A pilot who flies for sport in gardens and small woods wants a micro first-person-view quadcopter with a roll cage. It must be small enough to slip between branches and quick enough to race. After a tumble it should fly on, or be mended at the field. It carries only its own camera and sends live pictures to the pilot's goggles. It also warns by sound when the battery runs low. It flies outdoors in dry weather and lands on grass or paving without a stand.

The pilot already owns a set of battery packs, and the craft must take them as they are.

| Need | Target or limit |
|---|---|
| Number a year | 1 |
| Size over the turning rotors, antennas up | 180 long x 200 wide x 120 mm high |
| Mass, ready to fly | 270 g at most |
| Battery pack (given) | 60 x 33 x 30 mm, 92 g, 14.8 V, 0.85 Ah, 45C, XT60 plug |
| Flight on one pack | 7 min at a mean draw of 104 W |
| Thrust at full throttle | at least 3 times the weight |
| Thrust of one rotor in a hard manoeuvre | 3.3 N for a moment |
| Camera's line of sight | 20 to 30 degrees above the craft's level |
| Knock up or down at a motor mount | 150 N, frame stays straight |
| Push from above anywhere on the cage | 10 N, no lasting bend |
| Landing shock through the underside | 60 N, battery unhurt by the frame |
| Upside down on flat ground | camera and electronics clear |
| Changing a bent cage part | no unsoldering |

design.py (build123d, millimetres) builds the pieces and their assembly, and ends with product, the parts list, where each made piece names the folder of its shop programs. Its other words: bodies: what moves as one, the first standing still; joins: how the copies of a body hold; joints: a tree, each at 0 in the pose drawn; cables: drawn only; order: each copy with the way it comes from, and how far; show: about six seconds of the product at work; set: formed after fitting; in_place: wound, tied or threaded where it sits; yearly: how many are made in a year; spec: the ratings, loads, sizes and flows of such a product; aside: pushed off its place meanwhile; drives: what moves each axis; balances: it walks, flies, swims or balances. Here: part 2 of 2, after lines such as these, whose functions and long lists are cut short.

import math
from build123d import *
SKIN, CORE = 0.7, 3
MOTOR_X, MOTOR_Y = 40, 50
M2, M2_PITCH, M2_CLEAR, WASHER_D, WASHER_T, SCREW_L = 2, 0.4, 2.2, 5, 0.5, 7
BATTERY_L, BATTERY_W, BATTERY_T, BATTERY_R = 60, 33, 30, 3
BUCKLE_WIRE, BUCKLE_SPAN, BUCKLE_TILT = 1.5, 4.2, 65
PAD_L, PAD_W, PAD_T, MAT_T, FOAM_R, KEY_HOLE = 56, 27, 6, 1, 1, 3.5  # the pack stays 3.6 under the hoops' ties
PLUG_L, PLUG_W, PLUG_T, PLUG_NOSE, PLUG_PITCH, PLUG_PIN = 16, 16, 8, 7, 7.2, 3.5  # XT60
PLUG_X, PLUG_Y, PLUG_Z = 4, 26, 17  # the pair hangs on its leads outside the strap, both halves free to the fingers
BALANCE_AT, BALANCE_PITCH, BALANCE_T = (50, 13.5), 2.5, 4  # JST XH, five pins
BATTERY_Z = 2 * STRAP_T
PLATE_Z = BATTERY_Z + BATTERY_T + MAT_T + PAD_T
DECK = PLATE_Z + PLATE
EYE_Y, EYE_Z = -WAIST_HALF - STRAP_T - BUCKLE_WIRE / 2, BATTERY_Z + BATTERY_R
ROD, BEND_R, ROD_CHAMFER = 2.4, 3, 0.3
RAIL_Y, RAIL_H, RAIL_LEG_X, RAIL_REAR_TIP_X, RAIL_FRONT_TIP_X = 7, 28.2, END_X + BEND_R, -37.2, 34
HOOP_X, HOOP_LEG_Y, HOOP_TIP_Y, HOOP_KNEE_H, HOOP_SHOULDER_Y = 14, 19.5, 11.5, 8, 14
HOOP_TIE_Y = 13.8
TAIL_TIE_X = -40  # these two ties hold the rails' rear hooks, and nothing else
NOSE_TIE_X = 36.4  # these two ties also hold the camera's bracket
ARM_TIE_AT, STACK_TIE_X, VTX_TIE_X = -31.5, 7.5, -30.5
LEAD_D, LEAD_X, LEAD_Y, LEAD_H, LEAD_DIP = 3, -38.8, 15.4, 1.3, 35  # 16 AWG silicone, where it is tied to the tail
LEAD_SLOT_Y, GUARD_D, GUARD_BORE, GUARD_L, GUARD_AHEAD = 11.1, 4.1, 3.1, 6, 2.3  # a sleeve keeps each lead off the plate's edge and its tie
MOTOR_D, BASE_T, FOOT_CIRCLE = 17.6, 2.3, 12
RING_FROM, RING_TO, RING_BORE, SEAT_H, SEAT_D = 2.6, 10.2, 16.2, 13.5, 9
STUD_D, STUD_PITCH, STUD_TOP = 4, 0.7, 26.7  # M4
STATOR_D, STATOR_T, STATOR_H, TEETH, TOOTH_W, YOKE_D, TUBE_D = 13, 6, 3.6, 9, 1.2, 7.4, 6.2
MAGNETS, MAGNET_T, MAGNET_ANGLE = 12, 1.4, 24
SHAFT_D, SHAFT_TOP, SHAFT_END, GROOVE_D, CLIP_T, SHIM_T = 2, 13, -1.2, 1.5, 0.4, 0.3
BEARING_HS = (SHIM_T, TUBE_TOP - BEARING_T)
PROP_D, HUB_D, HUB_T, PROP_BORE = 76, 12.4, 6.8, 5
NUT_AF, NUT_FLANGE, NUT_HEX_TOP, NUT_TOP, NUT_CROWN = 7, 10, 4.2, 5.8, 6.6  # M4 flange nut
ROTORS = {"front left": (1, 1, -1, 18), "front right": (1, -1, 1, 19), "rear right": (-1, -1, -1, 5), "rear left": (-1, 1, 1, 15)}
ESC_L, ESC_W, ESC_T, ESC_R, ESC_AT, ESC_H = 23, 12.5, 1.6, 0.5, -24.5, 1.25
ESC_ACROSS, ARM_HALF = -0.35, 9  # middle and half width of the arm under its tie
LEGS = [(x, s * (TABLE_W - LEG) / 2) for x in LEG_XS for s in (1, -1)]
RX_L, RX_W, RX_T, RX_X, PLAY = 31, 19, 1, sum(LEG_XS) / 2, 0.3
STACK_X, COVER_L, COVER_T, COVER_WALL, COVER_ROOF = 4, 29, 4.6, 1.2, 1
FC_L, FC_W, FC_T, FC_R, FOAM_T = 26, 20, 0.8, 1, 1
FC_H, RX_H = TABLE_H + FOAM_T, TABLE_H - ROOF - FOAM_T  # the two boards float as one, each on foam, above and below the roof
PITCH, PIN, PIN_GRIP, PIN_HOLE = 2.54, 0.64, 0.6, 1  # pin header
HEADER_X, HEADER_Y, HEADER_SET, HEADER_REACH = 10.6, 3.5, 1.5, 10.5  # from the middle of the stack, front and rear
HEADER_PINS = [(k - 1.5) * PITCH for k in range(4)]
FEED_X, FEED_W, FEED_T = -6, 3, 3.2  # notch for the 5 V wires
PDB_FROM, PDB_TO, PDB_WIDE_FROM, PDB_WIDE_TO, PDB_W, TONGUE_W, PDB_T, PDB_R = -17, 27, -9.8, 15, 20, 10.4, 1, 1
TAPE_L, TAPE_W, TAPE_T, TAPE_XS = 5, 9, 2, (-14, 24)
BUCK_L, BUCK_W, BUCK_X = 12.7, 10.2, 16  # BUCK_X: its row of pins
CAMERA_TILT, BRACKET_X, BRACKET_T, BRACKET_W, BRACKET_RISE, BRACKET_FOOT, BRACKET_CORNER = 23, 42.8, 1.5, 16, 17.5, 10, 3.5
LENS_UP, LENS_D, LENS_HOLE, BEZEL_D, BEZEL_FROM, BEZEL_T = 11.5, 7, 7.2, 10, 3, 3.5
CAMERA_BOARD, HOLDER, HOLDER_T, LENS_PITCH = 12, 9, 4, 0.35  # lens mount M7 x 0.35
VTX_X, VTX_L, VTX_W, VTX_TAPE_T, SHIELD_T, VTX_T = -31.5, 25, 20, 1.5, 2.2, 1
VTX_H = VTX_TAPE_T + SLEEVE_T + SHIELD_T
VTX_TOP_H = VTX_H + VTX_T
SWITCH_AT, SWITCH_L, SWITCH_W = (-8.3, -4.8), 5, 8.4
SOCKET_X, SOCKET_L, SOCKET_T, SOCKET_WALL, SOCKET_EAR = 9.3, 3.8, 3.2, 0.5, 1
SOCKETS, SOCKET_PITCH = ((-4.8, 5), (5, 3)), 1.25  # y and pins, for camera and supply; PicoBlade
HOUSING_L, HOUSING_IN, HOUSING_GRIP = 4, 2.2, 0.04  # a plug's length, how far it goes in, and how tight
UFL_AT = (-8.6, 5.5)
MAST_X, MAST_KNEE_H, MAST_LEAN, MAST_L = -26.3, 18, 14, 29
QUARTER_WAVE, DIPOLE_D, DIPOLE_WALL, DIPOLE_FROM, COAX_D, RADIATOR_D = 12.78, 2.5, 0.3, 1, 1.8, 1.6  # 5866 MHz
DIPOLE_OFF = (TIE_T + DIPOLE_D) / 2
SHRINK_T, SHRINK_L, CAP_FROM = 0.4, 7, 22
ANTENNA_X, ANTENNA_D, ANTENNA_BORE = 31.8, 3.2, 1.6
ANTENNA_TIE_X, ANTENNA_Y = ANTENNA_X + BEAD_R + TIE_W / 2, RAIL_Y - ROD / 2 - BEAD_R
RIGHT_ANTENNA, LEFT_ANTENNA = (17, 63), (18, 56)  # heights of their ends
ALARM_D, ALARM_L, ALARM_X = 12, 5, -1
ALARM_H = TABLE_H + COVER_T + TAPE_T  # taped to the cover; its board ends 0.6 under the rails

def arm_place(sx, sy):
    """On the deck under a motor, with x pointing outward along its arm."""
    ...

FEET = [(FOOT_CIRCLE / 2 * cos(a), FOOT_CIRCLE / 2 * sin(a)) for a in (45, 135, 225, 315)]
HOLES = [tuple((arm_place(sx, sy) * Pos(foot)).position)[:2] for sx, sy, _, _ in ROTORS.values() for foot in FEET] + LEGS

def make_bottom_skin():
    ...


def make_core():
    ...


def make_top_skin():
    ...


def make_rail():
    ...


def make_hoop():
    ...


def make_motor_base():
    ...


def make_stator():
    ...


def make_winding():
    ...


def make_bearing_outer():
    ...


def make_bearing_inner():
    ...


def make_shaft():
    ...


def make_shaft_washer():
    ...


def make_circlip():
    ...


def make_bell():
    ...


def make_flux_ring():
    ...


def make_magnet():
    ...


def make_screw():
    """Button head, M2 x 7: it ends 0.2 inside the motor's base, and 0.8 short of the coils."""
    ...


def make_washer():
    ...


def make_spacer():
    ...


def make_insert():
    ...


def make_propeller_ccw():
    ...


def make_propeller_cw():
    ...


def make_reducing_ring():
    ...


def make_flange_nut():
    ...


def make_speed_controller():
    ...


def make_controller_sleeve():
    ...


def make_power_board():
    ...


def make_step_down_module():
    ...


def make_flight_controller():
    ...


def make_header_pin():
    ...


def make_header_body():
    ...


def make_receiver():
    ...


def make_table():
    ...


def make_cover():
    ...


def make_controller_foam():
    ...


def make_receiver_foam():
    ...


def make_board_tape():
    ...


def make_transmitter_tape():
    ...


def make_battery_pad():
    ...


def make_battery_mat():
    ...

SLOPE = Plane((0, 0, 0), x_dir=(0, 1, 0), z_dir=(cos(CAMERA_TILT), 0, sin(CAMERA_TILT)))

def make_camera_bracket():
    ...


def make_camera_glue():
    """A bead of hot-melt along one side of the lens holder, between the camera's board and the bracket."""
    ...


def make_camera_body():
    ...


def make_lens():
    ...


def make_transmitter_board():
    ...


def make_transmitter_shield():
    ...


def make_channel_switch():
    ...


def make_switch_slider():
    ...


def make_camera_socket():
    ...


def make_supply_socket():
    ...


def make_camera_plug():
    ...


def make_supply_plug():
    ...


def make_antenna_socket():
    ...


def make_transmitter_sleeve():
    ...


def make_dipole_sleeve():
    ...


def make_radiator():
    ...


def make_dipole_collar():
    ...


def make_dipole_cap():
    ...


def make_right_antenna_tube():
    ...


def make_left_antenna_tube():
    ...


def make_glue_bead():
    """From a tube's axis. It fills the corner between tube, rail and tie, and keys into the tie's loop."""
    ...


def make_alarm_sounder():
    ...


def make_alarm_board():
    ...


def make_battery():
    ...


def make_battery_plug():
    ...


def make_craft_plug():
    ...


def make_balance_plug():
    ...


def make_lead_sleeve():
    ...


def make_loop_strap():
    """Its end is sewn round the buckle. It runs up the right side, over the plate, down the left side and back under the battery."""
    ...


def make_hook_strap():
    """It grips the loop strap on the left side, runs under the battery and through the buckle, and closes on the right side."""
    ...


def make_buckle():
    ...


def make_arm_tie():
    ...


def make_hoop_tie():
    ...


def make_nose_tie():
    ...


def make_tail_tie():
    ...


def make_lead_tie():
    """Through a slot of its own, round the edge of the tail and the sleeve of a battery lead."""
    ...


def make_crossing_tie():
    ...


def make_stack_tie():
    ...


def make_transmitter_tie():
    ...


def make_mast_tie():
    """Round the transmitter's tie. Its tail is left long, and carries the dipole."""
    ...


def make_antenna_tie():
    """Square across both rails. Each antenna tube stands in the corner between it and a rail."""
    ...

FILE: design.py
# ---------------------------------------------------------------- assembly

ON_DECK = Pos(0, 0, DECK)
ARMS = [arm_place(sx, sy) for sx, sy, _, _ in ROTORS.values()]
SPINS = [Pos(sx * MOTOR_X, sy * MOTOR_Y, DECK) * Rot(Z=angle) for sx, sy, _, angle in ROTORS.values()]
HANDS = [hand for _, _, hand, _ in ROTORS.values()]
ESCS = [arm * Pos(ESC_AT, -sy * ESC_ACROSS) for arm, (_, sy, _, _) in zip(ARMS, ROTORS.values())]
CORNERS = [(sx, sy) for sx, sy, _, _ in ROTORS.values()]
ACROSS, ALONG = Location(Plane.YZ), Location(Plane.XZ)  # for ties whose loops lie across and along the craft
STACK = ON_DECK * Pos(STACK_X, 0, FC_H)
HEADERS = [STACK * Rot(Z=turn) * Pos(HEADER_X, -HEADER_Y, FC_T) for turn in (0, 180)]
CAMERA = ON_DECK * Pos(BRACKET_X, 0) * Location(SLOPE) * Pos(0, LENS_UP, -BRACKET_T)
VTX = ON_DECK * Pos(VTX_X, 0)
MAST = ON_DECK * Pos(MAST_X, 0, MAST_KNEE_H) * Rot(Y=-MAST_LEAN)
ALARM = ON_DECK * Pos(ALARM_X, 0, ALARM_H)
PLUG = Pos(PLUG_X, PLUG_Y, PLUG_Z)
MOUTHS = [VTX * Pos(SOCKET_X + SOCKET_L / 2, y, VTX_TOP_H + SOCKET_T / 2) for y, _ in SOCKETS]
GUARDS = {s: ON_DECK * Pos(LEAD_X, s * LEAD_Y, LEAD_H) * Rot(Y=-90 - LEAD_DIP) * Pos(Z=-GUARD_AHEAD) for s in (1, -1)}

if __name__ == "__main__":
    rail, hoop, screw, washer, insert = make_rail(), make_hoop(), make_screw(), make_washer(), make_insert()
    base, stator, winding, outer, inner = make_motor_base(), make_stator(), make_winding(), make_bearing_outer(), make_bearing_inner()
    shaft, shaft_washer, circlip, bell, flux_ring, magnet = make_shaft(), make_shaft_washer(), make_circlip(), make_bell(), make_flux_ring(), make_magnet()
    cw, ccw, reducer, nut = make_propeller_cw(), make_propeller_ccw(), make_reducing_ring(), make_flange_nut()
    esc, sleeve, tape, header, pin, slider = make_speed_controller(), make_controller_sleeve(), make_board_tape(), make_header_body(), make_header_pin(), make_switch_slider()
    arm_tie, hoop_tie, nose_tie, lead_tie, crossing_tie = make_arm_tie(), make_hoop_tie(), make_nose_tie(), make_lead_tie(), make_crossing_tie()
    spacer, tail_tie, lead_sleeve, glue, bead = make_spacer(), make_tail_tie(), make_lead_sleeve(), make_camera_glue(), make_glue_bead()
    assembly = Compound(children=[
        Pos(0, 0, PLATE_Z) * make_bottom_skin(),  # Bottom skin-1
        Pos(0, 0, PLATE_Z + SKIN) * make_core(),  # Core-1
        *[Pos(x, y, PLATE_Z + SKIN) * spacer for x, y in HOLES],  # Spacer
        Pos(0, 0, DECK - SKIN) * make_top_skin(),  # Top skin-1
        *[Pos(0, s * RAIL_Y, DECK) * rail for s in (1, -1)],  # Rail
        *[Pos(s * HOOP_X, 0, DECK) * Rot(Z=90) * hoop for s in (1, -1)],  # Hoop
        *[arm * base for arm in ARMS],  # Motor base
        *[arm * Pos(Z=STATOR_H) * stator for arm in ARMS],  # Motor stator
        *[arm * Pos(Z=STATOR_H) * winding for arm in ARMS],  # Motor winding
        *[arm * Pos(Z=h) * outer for arm in ARMS for h in BEARING_HS],  # Bearing outer ring
        *[spin * Pos(Z=h) * inner for spin in SPINS for h in BEARING_HS],  # Bearing inner ring
        *[spin * shaft for spin in SPINS],  # Motor shaft
        *[spin * shaft_washer for spin in SPINS],  # Shaft washer
        *[spin * Pos(Z=-CLIP_T) * circlip for spin in SPINS],  # Circlip
        *[spin * bell for spin in SPINS],  # Motor bell
        *[spin * Pos(Z=RING_FROM) * flux_ring for spin in SPINS],  # Flux ring
        *[spin * Pos(Z=STATOR_H) * Rot(Z=k * 360 / MAGNETS) * magnet for spin in SPINS for k in range(MAGNETS)],  # Motor magnet
        *[spin * Pos(Z=SEAT_H) * reducer for spin in SPINS],  # Reducing ring
        *[spin * Pos(Z=SEAT_H) * cw for spin, hand in zip(SPINS, HANDS) if hand < 0],  # Propeller CW
        *[spin * Pos(Z=SEAT_H) * ccw for spin, hand in zip(SPINS, HANDS) if hand > 0],  # Propeller CCW
        *[spin * Pos(Z=SEAT_H + HUB_T) * nut for spin in SPINS],  # Flange nut
        *[Pos(x, y, PLATE_Z - WASHER_T) * washer for x, y in HOLES],  # Washer
        *[Pos(x, y, PLATE_Z - WASHER_T) * Rot(X=180) * screw for x, y in HOLES],  # Screw, thread lock
        *[place * Pos(Z=ESC_H) * esc for place in ESCS],  # Speed controller
        *[place * sleeve for place in ESCS],  # Controller sleeve
        *[place * tape for place in (*(Pos(x, 0, DECK) for x in TAPE_XS), ALARM * Pos(Z=-TAPE_T))],  # Board tape
        Pos(0, 0, DECK + TAPE_T) * make_power_board(),  # Power board-1
        Pos(BUCK_X, 0, DECK + TAPE_T + PDB_T) * make_step_down_module(),  # Step-down module-1
        ON_DECK * make_table(),  # Table-1
        *[Pos(x, y, DECK) * Rot(X=180) * insert for x, y in LEGS],  # Insert
        Pos(RX_X, 0, DECK + RX_H) * make_receiver_foam(),  # Receiver foam-1
        Pos(RX_X, 0, DECK + RX_H) * make_receiver(),  # Receiver-1
        STACK * Pos(Z=-FOAM_T) * make_controller_foam(),  # Controller foam-1
        STACK * make_flight_controller(),  # Flight controller-1
        *[place * header for place in HEADERS],  # Header body
        *[place * Pos(0, y) * pin for place in HEADERS for y in HEADER_PINS],  # Header pin
        STACK * Pos(Z=-FOAM_T) * make_cover(),  # Cover-1
        Pos(BRACKET_X, 0, DECK) * make_camera_bracket(),  # Camera bracket-1
        CAMERA * make_camera_body(),  # Camera-1
        CAMERA * make_lens(),  # Lens-1
        *[place * glue for place in (CAMERA, CAMERA * Pos(Z=-HOLDER_T) * Rot(Y=180))],  # Camera glue
        VTX * make_transmitter_tape(),  # Transmitter tape-1
        VTX * Pos(Z=VTX_H) * make_transmitter_board(),  # Video transmitter-1
        VTX * Pos(Z=VTX_H - SHIELD_T) * make_transmitter_shield(),  # Transmitter shield-1
        VTX * Pos(*SWITCH_AT, VTX_TOP_H) * make_channel_switch(),  # Channel switch-1
        *[VTX * Pos(*SWITCH_AT, VTX_TOP_H + 1.8) * place * slider for place in GridLocations(0, 1.7, 1, 4)],  # Switch slider
        VTX * Pos(SOCKET_X, SOCKETS[0][0], VTX_TOP_H) * make_camera_socket(),  # Camera socket-1
        VTX * Pos(SOCKET_X, SOCKETS[1][0], VTX_TOP_H) * make_supply_socket(),  # Supply socket-1
        MOUTHS[0] * make_camera_plug(),  # Camera plug-1
        MOUTHS[1] * make_supply_plug(),  # Supply plug-1
        VTX * Pos(*UFL_AT, VTX_TOP_H) * make_antenna_socket(),  # Antenna socket-1
        VTX * make_transmitter_sleeve(),  # Transmitter sleeve-1
        MAST * Pos(DIPOLE_OFF, 0, DIPOLE_FROM) * make_dipole_sleeve(),  # Dipole sleeve-1
        MAST * Pos(DIPOLE_OFF, 0, DIPOLE_FROM) * make_radiator(),  # Dipole radiator-1
        MAST * Pos(Z=DIPOLE_FROM + 0.5) * make_dipole_collar(),  # Dipole collar-1
        MAST * Pos(Z=CAP_FROM) * make_dipole_cap(),  # Dipole cap-1
        Pos(ANTENNA_X, -ANTENNA_Y, DECK + RIGHT_ANTENNA[0]) * make_right_antenna_tube(),  # Right antenna tube-1
        Pos(ANTENNA_X, ANTENNA_Y, DECK + LEFT_ANTENNA[0]) * make_left_antenna_tube(),  # Left antenna tube-1
        *[Pos(ANTENNA_X, s * ANTENNA_Y, DECK + RAIL_H) * Rot(X=90 - 90 * s) * bead for s in (1, -1)],  # Glue bead
        ALARM * make_alarm_sounder(),  # Alarm sounder-1
        ALARM * Pos(Z=ALARM_L) * make_alarm_board(),  # Alarm board-1
        Pos(0, 0, PLATE_Z - PAD_T) * make_battery_pad(),  # Battery pad-1
        Pos(0, 0, PLATE_Z - PAD_T - MAT_T) * make_battery_mat(),  # Battery mat-1
        Pos(0, 0, BATTERY_Z) * make_battery(),  # Battery-1
        PLUG * make_battery_plug(),  # Battery plug-1
        PLUG * make_craft_plug(),  # Craft plug-1
        Pos(BALANCE_AT) * make_balance_plug(),  # Balance plug-1
        Location() * make_loop_strap(),  # Loop strap-1
        Location() * make_hook_strap(),  # Hook strap-1
        Pos(0, EYE_Y, EYE_Z) * Rot(X=BUCKLE_TILT) * make_buckle(),  # Buckle-1
        *[place * Pos(ARM_TIE_AT - ESC_AT, 0) * Rot(Z=90 - 90 * sx * sy) * ACROSS * arm_tie for place, (sx, sy) in zip(ESCS, CORNERS)],  # Arm tie
        *[Pos(sx * HOOP_X, sy * HOOP_TIE_Y, DECK) * ALONG * hoop_tie for sx, sy in CORNERS],  # Hoop tie
        *[Pos(NOSE_TIE_X, s * RAIL_Y, DECK) * ACROSS * nose_tie for s in (1, -1)],  # Nose tie
        *[Pos(TAIL_TIE_X, s * RAIL_Y, DECK) * ACROSS * tail_tie for s in (1, -1)],  # Tail tie
        *[place * lead_sleeve for place in GUARDS.values()],  # Lead sleeve
        Pos(LEAD_X, 0, DECK) * ACROSS * lead_tie,  # Left lead tie-1
        Pos(LEAD_X, 0, DECK) * Rot(Z=180) * ACROSS * lead_tie,  # Right lead tie-1
        *[Pos(sx * HOOP_X, sy * RAIL_Y, DECK + RAIL_H - ROD / 2) * Rot(Z=-sy * (90 + sx * 45)) * ALONG * crossing_tie for sx, sy in CORNERS],  # Crossing tie
        Pos(STACK_TIE_X, 0, DECK) * ACROSS * make_stack_tie(),  # Stack tie-1
        Pos(VTX_TIE_X, 0, DECK) * ACROSS * make_transmitter_tie(),  # Transmitter tie-1
        Pos(MAST_X, 0, DECK) * ALONG * make_mast_tie(),  # Mast tie-1
        Pos(ANTENNA_TIE_X, 0, DECK + RAIL_H) * ACROSS * make_antenna_tie(),  # Antenna tie-1
    ])

# ---------------------------------------------------------------- wiring

# Solder pads, on each board's own axes
ESC_PADS = {"plus": (-9.6, -4.2), "minus": (-9.6, 4.2), "signal": (-10.2, 0), "phases": [(9.9, y) for y in (-4, 0, 4)]}
BAR_Y, BAR_XS = 6.9, {"rear left": -7.6, "rear right": -4, "lead": 2, "front right": 8.4, "front left": 12}  # plus bar on the left, minus bar on the right
PDB_PADS = {"transmitter": (-11.6, 2.6), "alarm": (-15, 1.4), "5 V": (-2.4, 1.4)}  # pairs: plus at +y, minus at -y
FC_FEED = [(FEED_X - STACK_X - 1, -8.4), (FEED_X - STACK_X + 1, -8.4)]  # 5 V and ground
PDB_TOP_H = TAPE_T + PDB_T
COLOURS = {"black": "#181614", "red": "#c0241c", "dark red": "#74141a", "green": "#12946a", "dark green": "#2f4a3a", "yellow": "#e0a818", "blue": "#4a78c0", "white": "#e8e4dc", "grey": "#77736c"}
WIRE_D, PHASE_D, BALANCE_D, THIN_D, ANTENNA_WIRE_D = 1.6, 1.3, 1.5, 0.9, 1.1


def wire(d, colour, *points):
    """A wire on the frame through points (x, y, height over the deck)."""
    points = [Vector(p) + Vector(0, 0, DECK) for p in points]
    steps = [b - a for a, b in zip(points, points[1:])]
    ways = [(a / a.dot(a) + b / b.dot(b)).normalized() for a, b in zip(steps[:1] + steps, steps + steps[-1:])]  # along the arc through each three points
    return {"d": d, "finish": f"{COLOURS[colour]} plastic", "through": [["frame", list(p), list(way)] for p, way in zip(points, ways)]}


def spot(place, x, y, z):
    return (place * Pos(x, y, z)).position - Vector(0, 0, DECK)


def controller_wires(k, name):
    """Three phases to the motor, two wires to the power board's bars, and the signal to the front header."""
    (sx, sy), esc, top = CORNERS[k], ESCS[k], ESC_H + ESC_T
    wires = [wire(PHASE_D, "black", spot(esc, x - 0.5, y, top + PHASE_D / 2), spot(esc, ESC_L / 2 + 0.4, y * 3 / 4, top + 0.5), spot(ARMS[k], -MOTOR_D / 2, y * 0.38, 1.7), spot(ARMS[k], -5.6, y / 3, 1.5))
             for x, y in ESC_PADS["phases"]]
    for pole, colour, bar in (("plus", "dark red", 1), ("minus", "black", -1)):
        x, y = ESC_PADS[pole]
        end_x = BAR_XS[name] + bar * sy * 0.9  # the wire to the far bar passes behind the other
        if y * sx * sy < 0:
            way = [(sx * 23.9, sy * 14.9, 4.6), (end_x + sx * 3.8, sy * 13.7, 4.9)]
        else:
            way = [(sx * 16.9, sy * 17.5, 4.5), (end_x + sx * 4.5, sy * 15.1, 4.4)][:1 + (abs(end_x) < 10)]
        turn = [(end_x + sx * 0.5, sy * 11, 4.4)] + [(end_x, sy * 2.9, WIRE_H)] * (bar != sy)
        wires.append(wire(WIRE_D, colour, spot(esc, x, y, top + WIRE_D / 2), spot(esc, x - 1.6, y + sx * sy * 0.9, top + WIRE_D / 2), *way, *turn, (end_x, bar * BAR_Y, WIRE_H)))
    x, y = ESC_PADS["signal"]
    pin_y, pin_h = -HEADER_Y + HEADER_PINS[{(1, 1): 3, (-1, 1): 2, (-1, -1): 1, (1, -1): 0}[sx, sy]], FC_H + FC_T + (PITCH + PIN + THIN_D) / 2
    if sx > 0:
        way = [(19.5, sy * 14.8, 6.6), (17.1, sy * 11.7, 7.4), (19.4, sy * 6.9, 7), (23, sy * 5.3, 7.1), (27.3, sy * 4.9 - 0.4, 7.5), (29.4, pin_y + sy * 1, 13.4 + sy * 0.6)]
    else:
        way = [(-20.6, sy * 15.4, 3.9), (-16.2, sy * 17, 6.2), (-9.4, sy * 11.5, 5.8), (-5.7, sy * 5.5, 6.4), *lane(sy * 4.6, -2, 14), (21, sy * 4.2, LANE_H), (26.7, sy * 2.6 - 1, 7.6), (29.7, pin_y + 0.2, 12.4)]
    return wires + [wire(THIN_D, "black", spot(esc, x, y, top + THIN_D / 2), spot(esc, x - 1.8, y, top + 0.7), *way, (26.6, pin_y, pin_h), (23.5, pin_y, pin_h))]


def lane(y, start, end):
    """Forward under the table: over the power wires, the capacitor and the step-down module, and under the stack's tie."""
    return [(x, y, UNDER_TIE_H if x == STACK_TIE_X else LANE_H) for x in (-9, -2, 3, STACK_TIE_X, 14, 21) if start <= x <= end]


def from_plug(k, pin):
    """Out of one cavity of a transmitter's plug, counted from its middle."""
    return [spot(MOUTHS[k], HOUSING_L - HOUSING_IN + x, pin * SOCKET_PITCH, 0) for x in (-0.6, 0.2)]


def main_lead(side, colour, *to_plug):
    """From its bar along the side of the table, through its sleeve and tie at the tail, and round under the plate to the plug."""
    return wire(LEAD_D, colour, (BAR_XS["lead"] + 2, side * BAR_Y, PDB_TOP_H + LEAD_D / 2), (-0.6, side * 11.9, 5.9), (-8, side * 15, 7.9), (-20, side * 14.7, 7.8),
                (-28.2, side * 13.7, 6.5), *(spot(GUARDS[side], 0, 0, along) for along in (-1, 1, GUARD_L - 1, GUARD_L + 0.5)), *to_plug,
                *((PLUG_X - PLUG_L - x, PLUG_Y, PLUG_H + side * PLUG_PITCH / 2) for x in (4, 0)))


PLUG_H = PLUG_Z - DECK
THIN_H, WIRE_H, LANE_H, UNDER_TIE_H = PDB_TOP_H + THIN_D / 2, PDB_TOP_H + WIRE_D / 2, 6.5, 5.7

# Supply rails
#   14.8 V, 23.5 A at full throttle, 37 A for a moment if all rotors are at their top speed: battery (38 A), XT60 pair (the only isolator), 16 AWG leads, the two bars of the power board.
#     There a 100 uF polymer capacitor damps the ring of plugging in, and an 18 V suppressor clips the spikes of braking.
#     A racing pack has no fuse or protection board, which would drop the craft: the alarm warns of low voltage, and the charger watches each cell by the balance lead.
#     From the bars: four speed controllers (16 A each, 5.9 A drawn, 22 AWG), video transmitter (0.2 A), voltage alarm (0.02 A).
#   On each speed controller: 15 V at most, filtered and clamped, for its gate driver (3 mA), and a 5 V regulator for its processor.
#   5 V, 0.5 A: step-down module on the power board, white and black wire to the flight controller, and on through its pins to the receiver.
#   5 V, 0.1 A: from the video transmitter to the camera, beside the video and sound wires.
#   3.3 V, 0.05 A: regulator on the flight controller, for processor and gyro.
# Each motor: three phase wires from the speed controller on its arm, which reads the rotor's place from the idle phase.
#   The controller lies under the propeller and is cooled by its wash; in still air it would overheat under load.
# Each speed controller: one black signal wire, marked by rings and soldered to its pin of the flight controller's front header. Stop: disarming by radio, or failsafe.
CABLES = [
    *(w for k, name in enumerate(ROTORS) for w in controller_wires(k, name)),
    main_lead(1, "green", (-45.4, 14.4, -4.6), (-46.4, 11, -10.4), (-44.6, 8.8, -16.2), (-40, 10.4, -22), (-33.6, 17, -24.6), (-25.8, 23.7, -23.5)),
    main_lead(-1, "black", (-45.8, -13.2, -4.2), (-47, -6.4, -9.6), (-42.8, 1.4, -15.8), (-36.4, 7.8, -24.2), (-33, 15.6, -29.4), (-25.2, 23.6, -30.4)),
    *(wire(LEAD_D, colour, (BATTERY_L / 2, -11, h), (36, -6, h), (39, 2.5, h), (37, 14, h), (29.6, 23.2, PLUG_H + side * PLUG_PITCH / 2),
           *((PLUG_X + PLUG_L / 2 + x, PLUG_Y, PLUG_H + side * PLUG_PITCH / 2) for x in (7, 4))) for colour, h, side in (("red", -24, 1), ("black", -27.2, -1))),
    *(wire(BALANCE_D, colour, (BATTERY_L / 2, -13 + k * 0.9, -34 + k * 1.25), (39, -13 + k * 1.2, -35.6 + k * 1.25), (49 - k * 1.4, -8 + k * 1.4, -38.4 + k * 0.7),
           *((BALANCE_AT[0] + (2 - k) * BALANCE_PITCH, BALANCE_AT[1] + y, BALANCE_T / 2 - DECK) for y in (-4, 1.9))) for k, colour in enumerate(("black", "yellow", "blue", "red", "white"))),
    *(wire(THIN_D, colour, (PDB_PADS["5 V"][0], side * PDB_PADS["5 V"][1], THIN_H), (-4.6 - side * 0.6, -2.8 + side * 0.8, 5.3), (STACK_X + x, -8, 5.6), (STACK_X + x, -11.4, 7.2), (STACK_X + x, -14, 11.5),
           (STACK_X + x, -11.8, FC_H + 0.8), (STACK_X + x, y, FC_H + FC_T + THIN_D / 2)) for colour, side, (x, y) in zip(("white", "black"), (1, -1), FC_FEED)),
    *(wire(THIN_D, colour, *from_plug(1, (side - 1) / 2), (-15.5, 3.7 + side, 6.2 - side * 0.3), (-13.4, 1.6 + side * 1.9, 4.5 - side * 0.2), (PDB_PADS["transmitter"][0], side * PDB_PADS["transmitter"][1], THIN_H))
      for colour, side in (("red", 1), ("black", -1))),
    *(wire(THIN_D, colour, *from_plug(0, pin), (-15.4, y - 2.1 + pin * 0.2, LANE_H), *lane(y, -9, 21), (27, y + 2, LANE_H), spot(CAMERA, y + 4.6, -2, -HOLDER_T - 1))
      for colour, pin, y in (("red", -1, -3.2), ("black", 0, -2.2), ("yellow", 1, -1.2), ("white", 2, -0.2))),
    *(wire(THIN_D, "black", (PDB_PADS["alarm"][0], side * PDB_PADS["alarm"][1], THIN_H), (-13.2, 0.3 + side * 1.3, 5.5), *lane(2 + side * 0.5, -9, 3), (STACK_TIE_X, 2.6 + side * 0.5, UNDER_TIE_H),
           (10.9 - side * 0.5, 5, 5.1), (11.2 - side * 0.6, 8.4, 5.9), (11.2 - side * 0.6, 12, 7.6), (11.2 - side * 0.6, 13.3, 13), (11.2 - side * 0.6, 11.8, 18), (11 - side * 0.6, 7, 19.6),
           (9.4 - side * 0.4, side * 1.2 - 0.5, 21.6), spot(ALARM, 7, side * 1.2, ALARM_L + 1.3), spot(ALARM, 3.6, side * 1.2, ALARM_L + 0.8 + THIN_D / 2)) for side in (1, -1)),
    *(wire(ANTENNA_WIRE_D, "grey", (RX_X + RX_L / 2, s * ANTENNA_Y, RX_H - RX_T - 0.2), (26.5, s * ANTENNA_Y, 10), (29, s * (ANTENNA_Y - 0.3), 13.3),
           *((ANTENNA_X, s * ANTENNA_Y, h) for h in (low, low + 2, high - 2))) for s, (low, high) in ((-1, RIGHT_ANTENNA), (1, LEFT_ANTENNA))),
    wire(COAX_D, "dark green", (VTX_X + UFL_AT[0] + 0.6, UFL_AT[1] - 0.9, VTX_TOP_H + 1.6), (-35.7, -1.1, 7.4), (VTX_TIE_X, -3.9, 6.7), (-26.1, -3.9, 8.2), (-23.5, -2.1, 12.2),
         spot(MAST, DIPOLE_OFF, 0, -1.5), spot(MAST, DIPOLE_OFF, 0, DIPOLE_FROM)),
]

# ---------------------------------------------------------------- product


def copies(name, count, first=1):
    return [f"{name}-{k}" for k in range(first, first + count)]


def motor_half(k, parts):
    return [copy for name, count in parts.items() for copy in copies(name, count, k * count + 1)]


def bought(name, finish, material, grams, **more):
    return {"bought": name, "finish": finish, "material": material, "grams": grams, **more}


def thread(male, d, pitch, x, y, z0, z1):
    return {"male": male, "d": d, "pitch": pitch, "from": [x, y, z0], "to": [x, y, z1]}


FIXED = {"Motor base": 1, "Motor stator": 1, "Motor winding": 1, "Bearing outer ring": 2}
TURNING = {"Motor bell": 1, "Flux ring": 1, "Motor magnet": MAGNETS, "Motor shaft": 1, "Bearing inner ring": 2, "Shaft washer": 1, "Circlip": 1}
PROPS = ["Propeller CW-1", "Propeller CCW-1", "Propeller CW-2", "Propeller CCW-2"]
VTX_PARTS = ["Video transmitter-1", "Transmitter shield-1", "Channel switch-1", *copies("Switch slider", 4), "Camera socket-1", "Supply socket-1", "Antenna socket-1", "Transmitter sleeve-1"]
VTX_PLUGS = ["Camera plug-1", "Supply plug-1"]
MOTOR = "brushless outrunner motor 1306, 3100 KV, 14.8 V, 9N12P, sensorless"
TRANSMITTER = "video transmitter 5.8 GHz 200 mW, 7 to 24 V, sleeved"
GREEN, BLACK = "#2fa83c plastic", "#151311 plastic"
TIES = {"Arm tie": GREEN, "Hoop tie": GREEN, "Nose tie": BLACK, "Tail tie": BLACK, "Left lead tie": GREEN, "Right lead tie": BLACK, "Crossing tie": "#e9e2cf plastic", "Stack tie": GREEN, "Transmitter tie": GREEN,
        "Mast tie": GREEN, "Antenna tie": BLACK}
ABOVE, BELOW = [0, 0, 1], [0, 0, -1]


def put(names, way=None, travel=20):
    return {"put": names, "from": way, "travel": travel} if way else {"put": names}


def tied(names):
    return {"put": names, "in_place": "tied"}


def spin(*turns, seconds):
    """Each rotor's angle, counted its own way round."""
    return {"move": {name: 360 * n for name, n in zip(ROTORS, turns)}, "seconds": seconds, "steady": True}


product = {
    "name": "Micro FPV quadcopter with roll cage",
    "yearly": 1,  # a one-off, built by its designer
    "pieces": {
        "Bottom skin": {"folder": "bottom_skin", "material": "aluminium 7075-T6", "finish": "#1c1a18 anodised"},
        "Top skin": {"folder": "top_skin", "material": "aluminium 7075-T6", "finish": "#1c1a18 anodised"},
        "Core": {"folder": "core", "material": "PVC", "finish": "#2b7a36 plastic"},
        "Rail": {"folder": "rail", "material": "aluminium 6061-T4", "finish": "polished aluminium"},
        "Hoop": {"folder": "hoop", "material": "aluminium 6061-T4", "finish": "polished aluminium", "set": True},
        "Table": {"folder": "table", "material": "PETG", "finish": BLACK},
        "Cover": {"folder": "cover", "material": "PETG", "finish": BLACK},
        "Camera bracket": {"folder": "camera_bracket", "material": "aluminium 5052-H32", "finish": "aluminium"},
        "Reducing ring": {"folder": "reducing_ring", "material": "aluminium 6061-T6", "finish": "aluminium"},
        "Dipole sleeve": {"folder": "dipole_sleeve", "material": "brass C260", "finish": "brass"},
        "Speed controller": {"folder": "speed_controller", "material": "FR4", "finish": "green plastic"},
        "Power board": {"folder": "power_board", "material": "FR4", "finish": BLACK},
        "Flight controller": {"folder": "flight_controller", "material": "FR4", "finish": BLACK},
        "Board tape": {"folder": "board_tape", "material": "foam", "finish": "black foam"},
        "Controller foam": {"folder": "controller_foam", "material": "foam", "finish": "black foam"},
        "Receiver foam": {"folder": "receiver_foam", "material": "foam", "finish": "black foam"},
        "Transmitter tape": {"folder": "transmitter_tape", "material": "foam", "finish": "black foam"},
        "Battery pad": {"folder": "battery_pad", "material": "foam", "finish": "black foam"},  # firm closed-cell grade, 0.15 MPa at a quarter's squeeze
        "Battery mat": {"folder": "battery_mat", "material": "rubber EPDM", "finish": "black rubber"},
        "Propeller CW": bought("propeller 3 x 3 inch, two blades, square tips, 5 mm bore, moulded and balanced, clockwise", "#26231f plastic", "PA6-GF30", 2),
        "Propeller CCW": bought("propeller 3 x 3 inch, two blades, square tips, 5 mm bore, moulded and balanced, anticlockwise", "#26231f plastic", "PA6-GF30", 2),
        "Motor base": bought(MOTOR, "#151311 paint", "aluminium", 1.5, threads=[thread(False, M2, M2_PITCH, x, y, 0, BASE_T) for x, y in FEET]),
        "Motor stator": bought(MOTOR, "#3f7a45 paint", "steel", 2.3),
        "Motor winding": bought(MOTOR, "copper", "copper", 1.2),
        "Bearing outer ring": bought(MOTOR, "steel", "steel", 0.13),
        "Bearing inner ring": bought(MOTOR, "steel", "steel", 0.07),
        "Motor shaft": bought(MOTOR, "steel", "steel", 0.35),
        "Shaft washer": bought(MOTOR, "brass", "brass", 0.01),
        "Circlip": bought(MOTOR, "blackened steel", "steel", 0.03),
        "Motor bell": bought(MOTOR, "#151311 paint", "aluminium", 1.15, threads=[thread(True, STUD_D, STUD_PITCH, 0, 0, STUD_TOP, SEAT_H + 3)]),
        "Flux ring": bought(MOTOR, "#151311 paint", "steel", 2.2),
        "Motor magnet": bought(MOTOR, "nickel", "steel", 0.17),
        "Flange nut": bought("self-locking flange nut M4, nylon insert", "chrome", "steel", 1.3, threads=[thread(False, STUD_D, STUD_PITCH, 0, 0, 0, NUT_TOP - 0.3)]),
        "Screw, thread lock": bought("button head socket screw M2 x 7, 10.9", "blackened steel", "steel", 0.2, threads=[thread(True, M2, M2_PITCH, 0, 0, 0, -SCREW_L)]),
        "Washer": bought("plain washer M2, 2.2 x 5 x 0.5", "zinc steel", "steel", 0.06),
        "Spacer": bought("plain spacer for M2, 2.2 x 4 x 3", "aluminium", "aluminium", 0.07),
        "Insert": {"bought": "INSERT M2x3"},
        "Controller sleeve": bought("clear heat-shrink sleeve 12 mm", "clear", "PET", 0.2),
        "Step-down module": bought("step-down regulator module 5 V 0.5 A, 5 to 36 V in", "#1f6b3a plastic", "FR4", 0.6),
        "Receiver": bought("radio receiver 2.4 GHz, two antennas, 5 V, without case", "#1d4f78 plastic", "FR4", 2.4),
        "Header body": bought("pin header 1 x 4, 2.54 mm, angled", BLACK, "PA6", 0.08),
        "Header pin": bought("pin header 1 x 4, 2.54 mm, angled", "gold", "brass", 0.045),
        "Camera": bought("board camera 600 TVL, 120 degrees, with microphone, 5 V", BLACK, "ABS", 1.0, threads=[thread(False, LENS_D, LENS_PITCH, 0, 0, 0, 1 - HOLDER_T)]),
        "Lens": bought("board camera 600 TVL, 120 degrees, with microphone, 5 V", BLACK, "ABS", 0.8, threads=[thread(True, LENS_D, LENS_PITCH, 0, 0, 0, -2)]),
        "Video transmitter": bought(TRANSMITTER, "#1d5f78 plastic", "FR4", 2.0),
        "Transmitter shield": bought(TRANSMITTER, "tin", "steel", 0.8),
        "Channel switch": bought(TRANSMITTER, BLACK, "PA6", 0.15),
        "Switch slider": bought(TRANSMITTER, "white plastic", "PA6", 0.002),
        "Camera socket": bought(TRANSMITTER, "#e6dcc0 plastic", "PA6", 0.15),
        "Supply socket": bought(TRANSMITTER, "#e6dcc0 plastic", "PA6", 0.1),
        "Camera plug": bought("PicoBlade plug, 1.25 mm, 5 pins", "white plastic", "PA6", 0.06),
        "Supply plug": bought("PicoBlade plug, 1.25 mm, 3 pins", "white plastic", "PA6", 0.04),
        "Antenna socket": bought(TRANSMITTER, "gold", "brass", 0.05),
        "Transmitter sleeve": bought(TRANSMITTER, "clear", "PET", 0.2),
        "Dipole radiator": bought("coaxial pigtail RG178, stripped end", "#e9e2cf plastic", "PTFE", 0.15),  # a copper core in its dielectric, under clear sleeve
        "Dipole collar": bought("heat-shrink sleeve 4.8 mm", BLACK, "HDPE", 0.04),
        "Dipole cap": bought("heat-shrink sleeve 4.8 mm, pinched shut", BLACK, "HDPE", 0.05),
        "Right antenna tube": bought("soft PVC sleeving, 3.2 x 46", BLACK, "PVC", 0.38),
        "Left antenna tube": bought("soft PVC sleeving, 3.2 x 38", BLACK, "PVC", 0.32),
        "Glue bead": bought("toughened epoxy resin, black", BLACK, "resin", 0.08),
        "Camera glue": bought("hot-melt glue, clear EVA resin", "clear", "resin", 0.07),
        "Lead sleeve": bought("heat-shrink sleeve 4.8 mm, 0.5 wall", BLACK, "HDPE", 0.03),
        "Alarm sounder": bought("low-voltage alarm with flat sounder, 6.8 mm high, 4 cells", BLACK, "ABS", 0.9),
        "Alarm board": bought("low-voltage alarm with flat sounder, 6.8 mm high, 4 cells", BLACK, "FR4", 0.2),
        "Battery": bought("lithium polymer battery 4S 14.8 V 0.85 Ah 45C", "#1d1714 plastic", "PVC", 92),  # four pouch cells in PVC wrap
        "Battery plug": bought("XT60 socket 60 A", "yellow plastic", "PA6", 3.3),
        "Craft plug": bought("XT60 plug 60 A", "yellow plastic", "PA6", 3.3),
        "Balance plug": bought("JST XH plug, 5 pins", "white plastic", "PA6", 0.4),
        "Loop strap": bought("hook-and-loop strap 20 mm with buckle", "#121110 fabric", "fabric", 1.3),
        "Hook strap": bought("hook-and-loop strap 20 mm with buckle", "#238a2b fabric", "fabric", 0.9),
        "Buckle": bought("hook-and-loop strap 20 mm with buckle", "chrome", "steel", 0.7),
        **{name: bought("cable tie 2.5 mm", finish, "PA6", 0.18) for name, finish in TIES.items()},
    },
    "bodies": {"frame": ["Core-1"], **{f"{name} rotor": [*motor_half(k, TURNING), f"Reducing ring-{k + 1}", PROPS[k], f"Flange nut-{k + 1}"] for k, name in enumerate(ROTORS)}},
    "joins": [
        ["Bottom skin-1", "Core-1", "glue"], ["Core-1", "Top skin-1", "glue"],  # toughened acrylic
        *([spacer, "Core-1", "glue"] for spacer in copies("Spacer", len(HOLES))),
        *([tape, other, "glue"] for tape in copies("Board tape", 2) for other in ("Top skin-1", "Power board-1")),  # all foam here is self-adhesive
        ["Step-down module-1", "Power board-1", "solder"], ["Alarm board-1", "Alarm sounder-1", "solder"],
        *([insert, "Table-1", "press"] for insert in copies("Insert", 4)),  # knurled, and melted in
        ["Controller foam-1", "Table-1", "glue"], ["Controller foam-1", "Flight controller-1", "glue"], ["Receiver-1", "Flight controller-1", "solder"],
        ["Receiver foam-1", "Table-1", "glue"], ["Receiver foam-1", "Receiver-1", "glue"],
        *([pin, "Flight controller-1", "solder"] for pin in copies("Header pin", 8)),
        *([pin, f"Header body-{k // 4 + 1}", "press"] for k, pin in enumerate(copies("Header pin", 8))),
        ["Stack tie-1", "Table-1", "tie"], ["Stack tie-1", "Cover-1", "tie"],
        *([f"Controller sleeve-{k}", f"Speed controller-{k}", "crimp"] for k in range(1, 5)),  # shrunk on
        *([f"Arm tie-{k}", other, "tie"] for k in range(1, 5) for other in ("Bottom skin-1", f"Controller sleeve-{k}")),
        *([f"Hoop tie-{k}", other, "tie"] for k, (sx, sy) in enumerate(CORNERS, 1) for other in ("Top skin-1", "Hoop-1" if sx > 0 else "Hoop-2")),

        *([f"Crossing tie-{k}", other, "tie"] for k, (sx, sy) in enumerate(CORNERS, 1) for other in ("Rail-1" if sy > 0 else "Rail-2", "Hoop-1" if sx > 0 else "Hoop-2")),
        *([f"Nose tie-{k}", other, "tie"] for k in (1, 2) for other in (f"Rail-{k}", "Camera bracket-1")),
        *([f"Tail tie-{k}", other, "tie"] for k in (1, 2) for other in (f"Rail-{k}", "Top skin-1")),
        *([name, other, "tie"] for k, name in enumerate(("Left lead tie-1", "Right lead tie-1"), 1) for other in (f"Lead sleeve-{k}", "Bottom skin-1")),
        *([bead, other, "glue"] for bead in copies("Camera glue", 2) for other in ("Camera-1", "Camera bracket-1")),
        ["Camera plug-1", "Camera socket-1", "press"], ["Supply plug-1", "Supply socket-1", "press"],  # friction lock, parted by hand
        ["Transmitter tape-1", "Top skin-1", "glue"], ["Transmitter tape-1", "Transmitter sleeve-1", "glue"],
        ["Transmitter tie-1", "Bottom skin-1", "tie"], ["Transmitter tie-1", "Transmitter sleeve-1", "tie"], ["Mast tie-1", "Transmitter tie-1", "tie"],
        ["Dipole sleeve-1", "Dipole radiator-1", "solder"], ["Dipole collar-1", "Dipole sleeve-1", "crimp"],  # the collar is shrunk on
        ["Dipole collar-1", "Mast tie-1", "tie"], ["Dipole cap-1", "Mast tie-1", "tie"],  # both are shrunk round the dipole and the tie's tail
        *(["Board tape-3", other, "glue"] for other in ("Cover-1", "Alarm sounder-1")),
        *(["Antenna tie-1", other, "tie"] for other in copies("Rail", 2)),
        *([f"Glue bead-{k}", other, "glue"] for k, tube in ((1, "Left antenna tube-1"), (2, "Right antenna tube-1")) for other in (tube, "Antenna tie-1", f"Rail-{k}")),
        ["Battery pad-1", "Bottom skin-1", "glue"], ["Battery mat-1", "Battery pad-1", "glue"],
        *(["Loop strap-1", other, "tie"] for other in ("Top skin-1", "Battery-1")),  # strapped
        ["Craft plug-1", "Battery plug-1", "press"],  # the split pins spring in their sockets, and part by hand
    ],
    "joints": [{"name": name, "type": "hinge", "on": "frame", "moves": f"{name} rotor", "at": [sx * MOTOR_X, sy * MOTOR_Y, DECK + STATOR_H], "axis": [0, 0, hand]}
               for name, (sx, sy, hand, _) in ROTORS.items()],
    # Direct drive at 3.1 mN m an ampere: rated at 5.9 A, peak at 10 A. In still air a propeller takes and gives:
    #   hover          15,000 rpm   0.005 N m   0.6 N
    #   full throttle  28,000 rpm   0.018 N m   2.1 N   5.9 A: the throttle limit of the flight controller is set to this, 23.5 A in all
    #   top speed      35,000 rpm   0.028 N m   3.3 N   9.2 A: on a full pack, and only for the moment of a roll, pitch or yaw
    "drives": [{"joint": name, "by": [f"Motor stator-{k}", f"Motor bell-{k}"], "rated": 0.018, "peak": 0.03, "speed": 35000 * 6, "brake": False} for k, name in enumerate(ROTORS, 1)],
    "balances": True,  # it flies
    "cables": CABLES,
    "order": [
        put(["Core-1"]), put(["Bottom skin-1"], BELOW), put(copies("Spacer", len(HOLES)), ABOVE), put(["Top skin-1"], ABOVE),
        *(put(motor_half(k, FIXED) + motor_half(k, TURNING), ABOVE) for k in range(4)),
        put(copies("Washer", 16), BELOW), put(copies("Screw, thread lock", 16), BELOW),
        # Each controller is soldered bare, to its motor and to its three leads. Then its sleeve slides on over those leads from the inner end, and is shrunk.
        *(step for k, esc_place in enumerate(ESCS, 1) for step in (put([f"Speed controller-{k}"], ABOVE), put([f"Controller sleeve-{k}"], list(-esc_place.x_axis.direction), ESC_L + 1))),
        put(copies("Board tape", 2), ABOVE, 10),
        {"group": "power board", "steps": [put(["Power board-1"]), put(["Step-down module-1"], ABOVE)]},
        put(["@power board"], ABOVE),
        {"group": "camera", "steps": [put(["Camera bracket-1"]), put(["Camera-1"], list(-SLOPE.z_dir)), put(["Lens-1"], list(SLOPE.z_dir)), {"put": copies("Camera glue", 2), "in_place": "poured"}]},
        put(["@camera"], ABOVE), put(VTX_PLUGS, ABOVE),  # the transmitter's plugs come on their leads
        # All sixteen wires are soldered to the power board now, while it lies open. The battery, alarm and 5 V leads keep their far ends free.
        {"group": "stack", "steps": [
            put(["Table-1"]), put(copies("Insert", 4), BELOW), put(["Receiver foam-1"], BELOW), put(["Receiver-1"], BELOW), put(["Controller foam-1"], ABOVE),
            {"group": "flight controller", "steps": [put(["Flight controller-1"]), *(put([f"Header body-{k + 1}", *copies("Header pin", 4, 4 * k + 1)], ABOVE) for k in range(2))]},
            put(["@flight controller"], ABOVE)]},
        put(["@stack"], ABOVE),
        put(copies("Washer", 4, 17), BELOW), put(copies("Screw, thread lock", 4, 17), BELOW),
        # The 5 V and signal wires are soldered to the flight controller before its cover goes on.
        put(["Cover-1"], ABOVE), tied(["Stack tie-1"]),
        put(["Board tape-3"], ABOVE), put(["Alarm sounder-1", "Alarm board-1"], ABOVE),  # before the rails, which close over it
        put(copies("Hoop", 2), ABOVE, 45), tied(copies("Hoop tie", 4)),
        {"put": ["Rail-1"], "path": [[0, 10.1, 0], [1, 0, 0], [0, 0, 50]]},
        {"put": ["Rail-2"], "path": [[0, -10.1, 0], [1, 0, 0], [0, 0, 50]]},
        tied(copies("Nose tie", 2)), tied(copies("Tail tie", 2)),
        # The transmitter covers the tail ties' slots, so it follows them: in from the side under the rail, down behind its plugs, and onto its tape. Then the plugs are pushed home.
        put(["Transmitter tape-1"], ABOVE, 30),
        {"put": VTX_PARTS, "path": [[0, 0, 0.3], [-1.4, 0, 0], [0, 0, 8], [0, -20, 0], [0, 0, 30]], "aside": {plug: [HOUSING_IN + 0.1, 0, 0] for plug in VTX_PLUGS}},
        tied(copies("Crossing tie", 4)), tied(copies("Arm tie", 4)),
        # The sleeves slide on from the battery leads' free ends, and the craft's half of the plug is soldered to these.
        put(copies("Lead sleeve", 2), list(GUARDS[1].z_axis.direction), 15), tied(["Left lead tie-1", "Right lead tie-1"]), put(["Craft plug-1"], [0, 1, 0]),
        tied(["Transmitter tie-1"]), tied(["Mast tie-1"]),
        {"group": "dipole", "steps": [put(["Dipole radiator-1"]), put(["Dipole sleeve-1"], list(MAST.z_axis.direction), 30)]},
        put(["@dipole"], list(MAST.z_axis.direction), 35), put(["Dipole collar-1"], list(MAST.z_axis.direction), 35), put(["Dipole cap-1"], list(MAST.z_axis.direction)),
        tied(["Antenna tie-1"]), put(["Right antenna tube-1", "Left antenna tube-1"], ABOVE), {"put": copies("Glue bead", 2), "in_place": "poured"},
        put(copies("Reducing ring", 4), ABOVE), put(PROPS, ABOVE), put(copies("Flange nut", 4), ABOVE),
        put(["Battery pad-1"], BELOW), put(["Battery mat-1"], BELOW), put(["Battery-1"], BELOW),
        {"put": ["Loop strap-1", "Hook strap-1", "Buckle-1"], "in_place": "threaded"},
        # The pack's two plugs come on its leads. But for the first plug-in through the fused lead, before the propellers go on, the craft is dead until the last step.
        put(["Balance plug-1"], [1, 0, 0]), put(["Battery plug-1"], [1, 0, 0]),
    ],
    "show": [spin(0.5, 0.5, 0.5, 0.5, seconds=1), spin(3, 3, 3, 3, seconds=1.5), spin(6, 4.5, 4.5, 6, seconds=1.2), spin(7.5, 6, 7.5, 9, seconds=1.2), spin(11, 8, 11, 11, seconds=1.2)],
    "spec": {"size": [2 * MOTOR_X + PROP_D, None, None],
             "loads": [{"on": prop, "newtons": 3.3, "way": ABOVE} for prop in PROPS],  # thrust at top speed
             "grams": 220,
             "volts": 14.8, "watts": 104, "run_hours": 0.12},  # 7 A at half throttle, about 7 minutes
}
